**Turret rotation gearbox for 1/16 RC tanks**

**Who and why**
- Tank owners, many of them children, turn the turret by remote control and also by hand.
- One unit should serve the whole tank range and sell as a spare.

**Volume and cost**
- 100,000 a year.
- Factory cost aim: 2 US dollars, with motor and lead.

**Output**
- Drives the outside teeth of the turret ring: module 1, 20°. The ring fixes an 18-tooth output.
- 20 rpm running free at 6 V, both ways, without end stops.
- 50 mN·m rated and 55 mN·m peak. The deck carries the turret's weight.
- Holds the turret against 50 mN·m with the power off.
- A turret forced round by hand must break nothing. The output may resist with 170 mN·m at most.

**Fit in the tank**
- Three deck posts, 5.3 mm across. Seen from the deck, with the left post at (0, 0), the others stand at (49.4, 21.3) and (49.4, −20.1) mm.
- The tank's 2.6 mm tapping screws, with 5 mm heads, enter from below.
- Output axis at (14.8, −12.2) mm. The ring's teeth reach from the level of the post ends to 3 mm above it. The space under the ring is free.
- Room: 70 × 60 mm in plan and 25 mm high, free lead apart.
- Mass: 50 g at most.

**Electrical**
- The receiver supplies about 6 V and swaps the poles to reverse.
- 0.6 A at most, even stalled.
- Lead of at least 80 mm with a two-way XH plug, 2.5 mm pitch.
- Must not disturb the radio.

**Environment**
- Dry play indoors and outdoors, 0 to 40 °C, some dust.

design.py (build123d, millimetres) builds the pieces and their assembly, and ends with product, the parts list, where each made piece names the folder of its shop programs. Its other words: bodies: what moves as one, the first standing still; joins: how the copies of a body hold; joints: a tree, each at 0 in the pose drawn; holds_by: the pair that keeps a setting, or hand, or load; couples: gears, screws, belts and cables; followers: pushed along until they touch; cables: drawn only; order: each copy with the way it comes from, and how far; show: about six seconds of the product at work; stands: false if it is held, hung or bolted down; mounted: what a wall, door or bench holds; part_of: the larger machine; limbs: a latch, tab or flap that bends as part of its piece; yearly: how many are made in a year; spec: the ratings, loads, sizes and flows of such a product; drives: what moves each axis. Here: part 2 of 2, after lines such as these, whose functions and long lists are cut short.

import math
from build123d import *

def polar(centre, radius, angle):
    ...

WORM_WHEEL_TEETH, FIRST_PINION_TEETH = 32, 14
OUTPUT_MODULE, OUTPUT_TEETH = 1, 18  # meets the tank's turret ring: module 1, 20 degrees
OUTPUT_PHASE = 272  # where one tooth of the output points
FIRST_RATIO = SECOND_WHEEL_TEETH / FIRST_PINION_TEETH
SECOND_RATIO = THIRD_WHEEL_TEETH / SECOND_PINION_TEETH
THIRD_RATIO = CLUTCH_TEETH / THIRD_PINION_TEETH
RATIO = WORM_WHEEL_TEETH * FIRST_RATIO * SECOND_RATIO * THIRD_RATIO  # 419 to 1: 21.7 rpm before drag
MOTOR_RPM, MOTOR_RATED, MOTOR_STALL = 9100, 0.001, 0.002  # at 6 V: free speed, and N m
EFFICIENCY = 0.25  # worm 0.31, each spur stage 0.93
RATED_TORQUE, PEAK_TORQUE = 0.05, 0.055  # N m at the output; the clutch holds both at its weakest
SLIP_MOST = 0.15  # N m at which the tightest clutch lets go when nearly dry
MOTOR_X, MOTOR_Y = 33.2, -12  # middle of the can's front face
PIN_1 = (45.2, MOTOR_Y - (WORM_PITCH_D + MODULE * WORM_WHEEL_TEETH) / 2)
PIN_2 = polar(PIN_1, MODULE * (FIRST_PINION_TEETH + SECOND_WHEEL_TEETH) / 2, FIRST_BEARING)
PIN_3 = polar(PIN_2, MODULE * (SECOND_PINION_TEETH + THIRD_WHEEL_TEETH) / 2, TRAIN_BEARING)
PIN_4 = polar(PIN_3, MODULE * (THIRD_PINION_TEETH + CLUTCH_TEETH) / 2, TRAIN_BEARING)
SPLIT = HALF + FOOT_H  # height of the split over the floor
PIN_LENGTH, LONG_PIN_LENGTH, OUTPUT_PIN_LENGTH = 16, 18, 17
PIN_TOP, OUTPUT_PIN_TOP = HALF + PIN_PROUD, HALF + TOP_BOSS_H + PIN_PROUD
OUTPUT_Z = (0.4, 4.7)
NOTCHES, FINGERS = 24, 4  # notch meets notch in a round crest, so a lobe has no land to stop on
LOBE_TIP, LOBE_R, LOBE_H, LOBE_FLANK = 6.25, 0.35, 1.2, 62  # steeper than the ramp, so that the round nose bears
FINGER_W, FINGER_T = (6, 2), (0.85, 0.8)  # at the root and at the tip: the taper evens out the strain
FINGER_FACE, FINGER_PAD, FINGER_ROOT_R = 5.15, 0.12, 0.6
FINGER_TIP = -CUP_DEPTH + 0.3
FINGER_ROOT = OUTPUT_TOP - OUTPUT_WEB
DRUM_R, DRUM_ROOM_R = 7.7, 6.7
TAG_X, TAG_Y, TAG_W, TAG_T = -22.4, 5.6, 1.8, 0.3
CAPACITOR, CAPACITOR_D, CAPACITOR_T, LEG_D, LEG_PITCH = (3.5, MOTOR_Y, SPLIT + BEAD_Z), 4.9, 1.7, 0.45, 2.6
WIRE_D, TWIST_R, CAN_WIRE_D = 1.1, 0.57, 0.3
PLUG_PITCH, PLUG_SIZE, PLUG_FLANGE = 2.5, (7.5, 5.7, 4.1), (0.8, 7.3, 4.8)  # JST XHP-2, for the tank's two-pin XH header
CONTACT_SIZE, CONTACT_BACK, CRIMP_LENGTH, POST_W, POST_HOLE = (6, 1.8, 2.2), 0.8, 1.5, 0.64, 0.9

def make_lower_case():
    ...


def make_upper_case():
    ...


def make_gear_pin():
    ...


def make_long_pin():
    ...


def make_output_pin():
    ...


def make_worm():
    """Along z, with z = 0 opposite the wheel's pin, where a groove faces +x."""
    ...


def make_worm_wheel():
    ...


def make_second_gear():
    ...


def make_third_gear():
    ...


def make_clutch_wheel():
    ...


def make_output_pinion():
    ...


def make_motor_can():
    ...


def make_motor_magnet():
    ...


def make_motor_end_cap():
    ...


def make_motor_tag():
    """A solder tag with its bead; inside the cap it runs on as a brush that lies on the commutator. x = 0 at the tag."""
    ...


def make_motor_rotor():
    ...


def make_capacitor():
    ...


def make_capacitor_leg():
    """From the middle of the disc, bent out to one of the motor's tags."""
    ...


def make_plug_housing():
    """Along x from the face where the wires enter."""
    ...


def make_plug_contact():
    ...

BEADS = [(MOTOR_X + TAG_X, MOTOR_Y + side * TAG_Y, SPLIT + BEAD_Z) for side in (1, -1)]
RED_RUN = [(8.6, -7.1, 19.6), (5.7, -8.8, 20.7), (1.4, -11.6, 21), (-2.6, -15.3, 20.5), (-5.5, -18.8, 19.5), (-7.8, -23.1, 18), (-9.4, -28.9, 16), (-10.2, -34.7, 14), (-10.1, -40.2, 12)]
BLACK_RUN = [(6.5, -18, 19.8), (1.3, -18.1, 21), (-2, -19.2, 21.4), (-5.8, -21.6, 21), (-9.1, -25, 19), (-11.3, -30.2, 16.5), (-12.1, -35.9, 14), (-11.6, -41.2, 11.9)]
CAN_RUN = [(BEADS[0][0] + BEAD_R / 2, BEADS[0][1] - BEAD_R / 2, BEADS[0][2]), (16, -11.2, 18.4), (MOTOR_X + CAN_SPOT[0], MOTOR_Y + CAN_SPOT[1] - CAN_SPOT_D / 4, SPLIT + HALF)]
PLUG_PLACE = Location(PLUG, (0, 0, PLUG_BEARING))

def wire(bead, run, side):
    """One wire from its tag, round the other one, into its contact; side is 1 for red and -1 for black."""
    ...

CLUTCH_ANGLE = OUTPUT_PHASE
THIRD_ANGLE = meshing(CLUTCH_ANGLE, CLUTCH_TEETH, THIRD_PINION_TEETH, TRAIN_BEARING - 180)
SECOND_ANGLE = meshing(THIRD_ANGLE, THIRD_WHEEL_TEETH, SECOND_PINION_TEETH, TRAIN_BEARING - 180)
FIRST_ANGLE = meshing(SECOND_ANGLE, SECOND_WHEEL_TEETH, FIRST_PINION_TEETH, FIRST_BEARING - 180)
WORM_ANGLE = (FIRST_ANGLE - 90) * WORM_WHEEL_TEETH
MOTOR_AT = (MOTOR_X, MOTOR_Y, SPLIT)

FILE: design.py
if __name__ == "__main__":
    gear_pin, magnet, tag, leg, contact = make_gear_pin(), make_motor_magnet(), make_motor_tag(), make_capacitor_leg(), make_plug_contact()
    worm_place = Location(Plane((PIN_1[0], MOTOR_Y, SPLIT), x_dir=(0, -1, 0), z_dir=(1, 0, 0))) * Rot(0, 0, WORM_ANGLE)
    assembly = Compound(children=[
        Location((0, 0, SPLIT)) * make_lower_case(),  # Lower case-1
        Location((0, 0, SPLIT)) * make_upper_case(),  # Upper case-1
        Location((*PIN_1, SPLIT + PIN_TOP - LONG_PIN_LENGTH)) * make_long_pin(),  # Long pin-1
        *[Location((*at, SPLIT + PIN_TOP - PIN_LENGTH)) * gear_pin for at in (PIN_2, PIN_3)],  # Gear pin
        Location((*PIN_4, SPLIT + OUTPUT_PIN_TOP - OUTPUT_PIN_LENGTH)) * make_output_pin(),  # Output pin-1
        worm_place * make_worm(),  # Worm-1
        Location((*PIN_1, SPLIT), FIRST_ANGLE) * make_worm_wheel(),  # Worm wheel-1
        Location((*PIN_2, SPLIT), SECOND_ANGLE) * make_second_gear(),  # Second gear-1
        Location((*PIN_3, SPLIT), THIRD_ANGLE) * make_third_gear(),  # Third gear-1
        Location((*PIN_4, SPLIT), CLUTCH_ANGLE) * make_clutch_wheel(),  # Clutch wheel-1
        Location((*PIN_4, SPLIT), OUTPUT_PHASE) * make_output_pinion(),  # Output pinion-1
        Location(MOTOR_AT) * make_motor_can(),  # Motor can-1
        *[Location(MOTOR_AT, (turn, 0, 0)) * magnet for turn in (0, 180)],  # Motor magnet
        Location(MOTOR_AT) * make_motor_end_cap(),  # Motor end cap-1
        *[Location((MOTOR_X + TAG_X, MOTOR_Y, SPLIT), turn) * tag for turn in (0, 180)],  # Motor tag
        Location(MOTOR_AT) * make_motor_rotor(),  # Motor rotor-1
        Location(CAPACITOR) * make_capacitor(),  # Capacitor-1
        *[Location(CAPACITOR, (turn, 0, 0)) * leg for turn in (0, 180)],  # Capacitor leg
        PLUG_PLACE * make_plug_housing(),  # Plug housing-1
        *[PLUG_PLACE * Location((CONTACT_BACK, side * PLUG_PITCH / 2, 0)) * contact for side in (1, -1)],  # Plug contact
    ])

MOTOR = "130 brushed DC motor 6 V 0.5 A 9100 rpm, knurled shaft"
SUPPRESSOR = "ceramic disc capacitor 100 nF 50 V"
CONNECTOR = "JST XH plug, 2 ways, 3 A, with crimp contacts"
MOTOR_PARTS = ["Motor can-1", "Motor magnet-1", "Motor magnet-2", "Motor end cap-1", "Motor tag-1", "Motor tag-2", "Motor rotor-1"]
PINS = ["Long pin-1", "Gear pin-1", "Gear pin-2", "Output pin-1"]
Z = [0, 0, 1]


def finger_limb(k):
    turn, half = k * 360 / FINGERS, math.sqrt(DRUM_ROOM_R**2 - LOBE_TIP**2)
    corners = [polar(polar((0, 0), radius, turn), half, turn + side) for radius, side in ((FINGER_FACE - FINGER_T[0] - 0.1, 90), (LOBE_TIP + 0.02, -90))]
    return {"name": f"finger {k + 1}", "of": "Output pinion-1", "range": [0, 7.5],
            "box": [[*map(min, *corners), FINGER_TIP - 0.1], [*map(max, *corners), FINGER_ROOT - 0.02]],
            "at": [*polar(PIN_4, FINGER_FACE - FINGER_T[0] / 2, OUTPUT_PHASE + turn), SPLIT + FINGER_ROOT], "axis": [*polar((0, 0), 1, OUTPUT_PHASE + turn + 90), 0]}


product = {
    "name": "RC tank turret rotation gearbox",
    "yearly": 100000,
    "part_of": "1/16 RC tank",
    "stands": False,
    "mounted": ["Upper case-1", "Lower case-1"],  # three screws draw both halves onto the deck's posts; they come with the tank and are left out
    "pieces": {
        "Lower case": {"folder": "lower_case", "material": "ABS", "finish": "#22282a plastic"},
        "Upper case": {"folder": "upper_case", "material": "ABS", "finish": "#22282a plastic"},
        "Long pin": {"folder": "long_pin", "material": "cold-heading steel C10C", "finish": "nickel"},
        "Gear pin": {"folder": "gear_pin", "material": "cold-heading steel C10C", "finish": "nickel"},
        "Output pin": {"folder": "output_pin", "material": "cold-heading steel C10C", "finish": "nickel"},
        "Worm": {"folder": "worm", "material": "PA6", "finish": "#ebe8d8 plastic"},
        "Worm wheel": {"folder": "worm_wheel", "material": "acetal (POM)", "finish": "#f4f2e8 plastic"},
        "Second gear": {"folder": "second_gear", "material": "PA6", "finish": "#1c1c1c plastic"},
        "Third gear": {"folder": "third_gear", "material": "acetal (POM)", "finish": "#1c1c1c plastic"},
        "Clutch wheel": {"folder": "clutch_wheel", "material": "PBT", "finish": "#efede4 plastic"},  # hardly swells, so the cup keeps its size
        "Output pinion": {"folder": "output_pinion", "material": "acetal (POM)", "finish": "#f4f2e4 plastic"},
        "Motor can": {"bought": MOTOR, "material": "steel DC01", "finish": "zinc steel", "grams": 6.5},
        "Motor magnet": {"bought": MOTOR, "material": "ferrite", "finish": "dark grey paint", "grams": 2.2},
        "Motor end cap": {"bought": MOTOR, "material": "PA6", "finish": "#4fc48a plastic", "grams": 1},
        "Motor tag": {"bought": MOTOR, "material": "phosphor bronze", "finish": "tin", "grams": 0.1},
        "Motor rotor": {"bought": MOTOR, "material": "steel C45", "finish": "steel", "grams": 6},  # shaft, laminations, copper coils and commutator as one
        "Capacitor": {"bought": SUPPRESSOR, "material": "ceramic", "finish": "#eba070 plastic", "grams": 0.12},
        "Capacitor leg": {"bought": SUPPRESSOR, "material": "copper", "finish": "tin", "grams": 0.015},
        "Plug housing": {"bought": CONNECTOR, "material": "PA6", "finish": "white plastic", "grams": 0.12},
        "Plug contact": {"bought": CONNECTOR, "material": "phosphor bronze", "finish": "tin", "grams": 0.05},
    },
    "bodies": {
        "case": ["Lower case-1", "Upper case-1"],
        "rotor": ["Motor rotor-1", "Worm-1"],
        "first gear": ["Worm wheel-1"],
        "second gear": ["Second gear-1"],
        "third gear": ["Third gear-1"],
        "clutch": ["Clutch wheel-1"],
        "output": ["Output pinion-1"],
    },
    "joins": [
        *[[copy, "Lower case-1", "press"] for copy in PINS],
        ["Upper case-1", "Lower case-1", "press"],  # the two pegs
        ["Upper case-1", "Lower case-1", "snap"],
        ["Worm-1", "Motor rotor-1", "press"],
        ["Capacitor leg-1", "Motor tag-1", "solder"],
        ["Capacitor leg-2", "Motor tag-2", "solder"],
    ],
    "joints": [
        {"name": "traverse", "type": "hinge", "on": "case", "moves": "clutch", "at": [*PIN_4, SPLIT], "axis": Z},
        {"name": "slip", "type": "hinge", "on": "clutch", "moves": "output", "at": [*PIN_4, SPLIT], "axis": Z,
         "holds_by": ["finger 1", "Clutch wheel-1"]},  # all four fingers hold alike; they are drawn free, as moulded, and so stand in the flanks by their preload
        {"name": "third gear", "type": "hinge", "on": "case", "moves": "third gear", "at": [*PIN_3, SPLIT], "axis": Z},
        {"name": "second gear", "type": "hinge", "on": "case", "moves": "second gear", "at": [*PIN_2, SPLIT], "axis": Z},
        {"name": "first gear", "type": "hinge", "on": "case", "moves": "first gear", "at": [*PIN_1, SPLIT], "axis": Z},
        {"name": "rotor", "type": "hinge", "on": "case", "moves": "rotor", "at": MOTOR_AT, "axis": [1, 0, 0]},
    ],
    "couples": [  # listed from the output back; the power runs the other way, and the worm can't be driven backward
        {"follows": "third gear", "drive": "traverse", "ratio": -THIRD_RATIO, "between": ["Third gear-1", "Clutch wheel-1"]},
        {"follows": "second gear", "drive": "third gear", "ratio": -SECOND_RATIO, "between": ["Second gear-1", "Third gear-1"]},
        {"follows": "first gear", "drive": "second gear", "ratio": -FIRST_RATIO, "between": ["Worm wheel-1", "Second gear-1"]},
        {"follows": "rotor", "drive": "first gear", "ratio": WORM_WHEEL_TEETH, "between": ["Worm-1", "Worm wheel-1"]},
    ],
    "limbs": [finger_limb(k) for k in range(FINGERS)],
    "followers": [{"joint": f"finger {k + 1}", "between": [f"finger {k + 1}", "Clutch wheel-1"], "toward": -1} for k in range(FINGERS)],
    # Motor and gears give 0.10 N m, and 0.21 stalled; both ratings lie under the clutch's least slip torque. The deck carries the turret: there is no tool or payload.
    "drives": [{"joint": "traverse", "by": ["Motor can-1", "Motor rotor-1"], "speed": round(6 * MOTOR_RPM / RATIO), "brake": False,
                "rated": min(MOTOR_RATED * RATIO * EFFICIENCY, RATED_TORQUE), "peak": min(MOTOR_STALL * RATIO * EFFICIENCY, PEAK_TORQUE)}],
    # Supply: one rail, from the H-bridge of the tank's receiver on its 7.4 V pack: about 6 V either way round, 0.07 A free, 0.5 A stalled
    # Motor: red wire from plug contact 1 to tag 1, black wire from contact 2 to tag 2; 28 AWG and 3 A contacts bear the stall current.
    # Suppression: 100 nF across the tags, and a bare wire from tag 1 to the can.
    # The unit has no brake, encoder, sensor, fuse, stop button or fan: the receiver stops it by taking the drive away, and the worm holds it.
    "cables": [
        {"d": WIRE_D, "finish": "#e0453a plastic", "through": wire(BEADS[0], RED_RUN, 1)},
        {"d": WIRE_D, "finish": "black plastic", "through": wire(BEADS[1], BLACK_RUN, -1)},
        {"d": CAN_WIRE_D, "finish": "tin", "through": [["case", point] for point in CAN_RUN]},
    ],
    "order": [  # teeth, pins and notches are greased as they go in; the grease is not drawn
        {"put": ["Lower case-1"]},
        {"put": PINS, "from": Z, "travel": 22},
        {"put": ["Third gear-1"], "from": Z, "travel": 20},
        {"put": ["Second gear-1"], "from": Z, "travel": 20},
        {"put": ["Worm wheel-1"], "from": Z, "travel": 20},
        {"put": ["Clutch wheel-1"], "from": Z, "travel": 20},
        {"put": ["Output pinion-1"], "from": Z, "travel": 20},
        {"group": "motor", "steps": [{"put": MOTOR_PARTS}, {"put": ["Worm-1"], "from": [1, 0, 0], "travel": 12}]},
        {"put": ["@motor"], "from": Z, "travel": 20},
        {"put": ["Upper case-1"], "from": Z, "travel": 20},
        {"put": ["Capacitor-1", "Capacitor leg-1", "Capacitor leg-2"], "from": [-1, 0, 0], "travel": 14},
        {"put": ["Plug housing-1", "Plug contact-1", "Plug contact-2"], "from": Z, "travel": 25},  # it comes crimped on the lead, which is soldered to the tags
    ],
    "show": [
        {"move": {"traverse": 160}, "seconds": 1.4, "steady": True},
        {"move": {"traverse": -160}, "seconds": 2.7, "steady": True},
        {"move": {"traverse": 0}, "seconds": 1.4, "steady": True},
        {"move": {"slip": 6 * 360 / NOTCHES}, "seconds": 1},
    ],
    "spec": {
        "grams": 40,
        "volts": 6,
        "watts": 3,  # stalled; it runs on about 1 W
        "loads": [{"joint": "traverse", "newton_metres": SLIP_MOST},
                  {"on": "Output pinion-1", "newtons": round(2000 * SLIP_MOST / (OUTPUT_MODULE * OUTPUT_TEETH), 1), "way": [1, 0, 0],
                   "at": [*polar(PIN_4, OUTPUT_MODULE * OUTPUT_TEETH / 2, OUTPUT_PHASE), SPLIT + sum(OUTPUT_Z) / 2]}],
    },
}
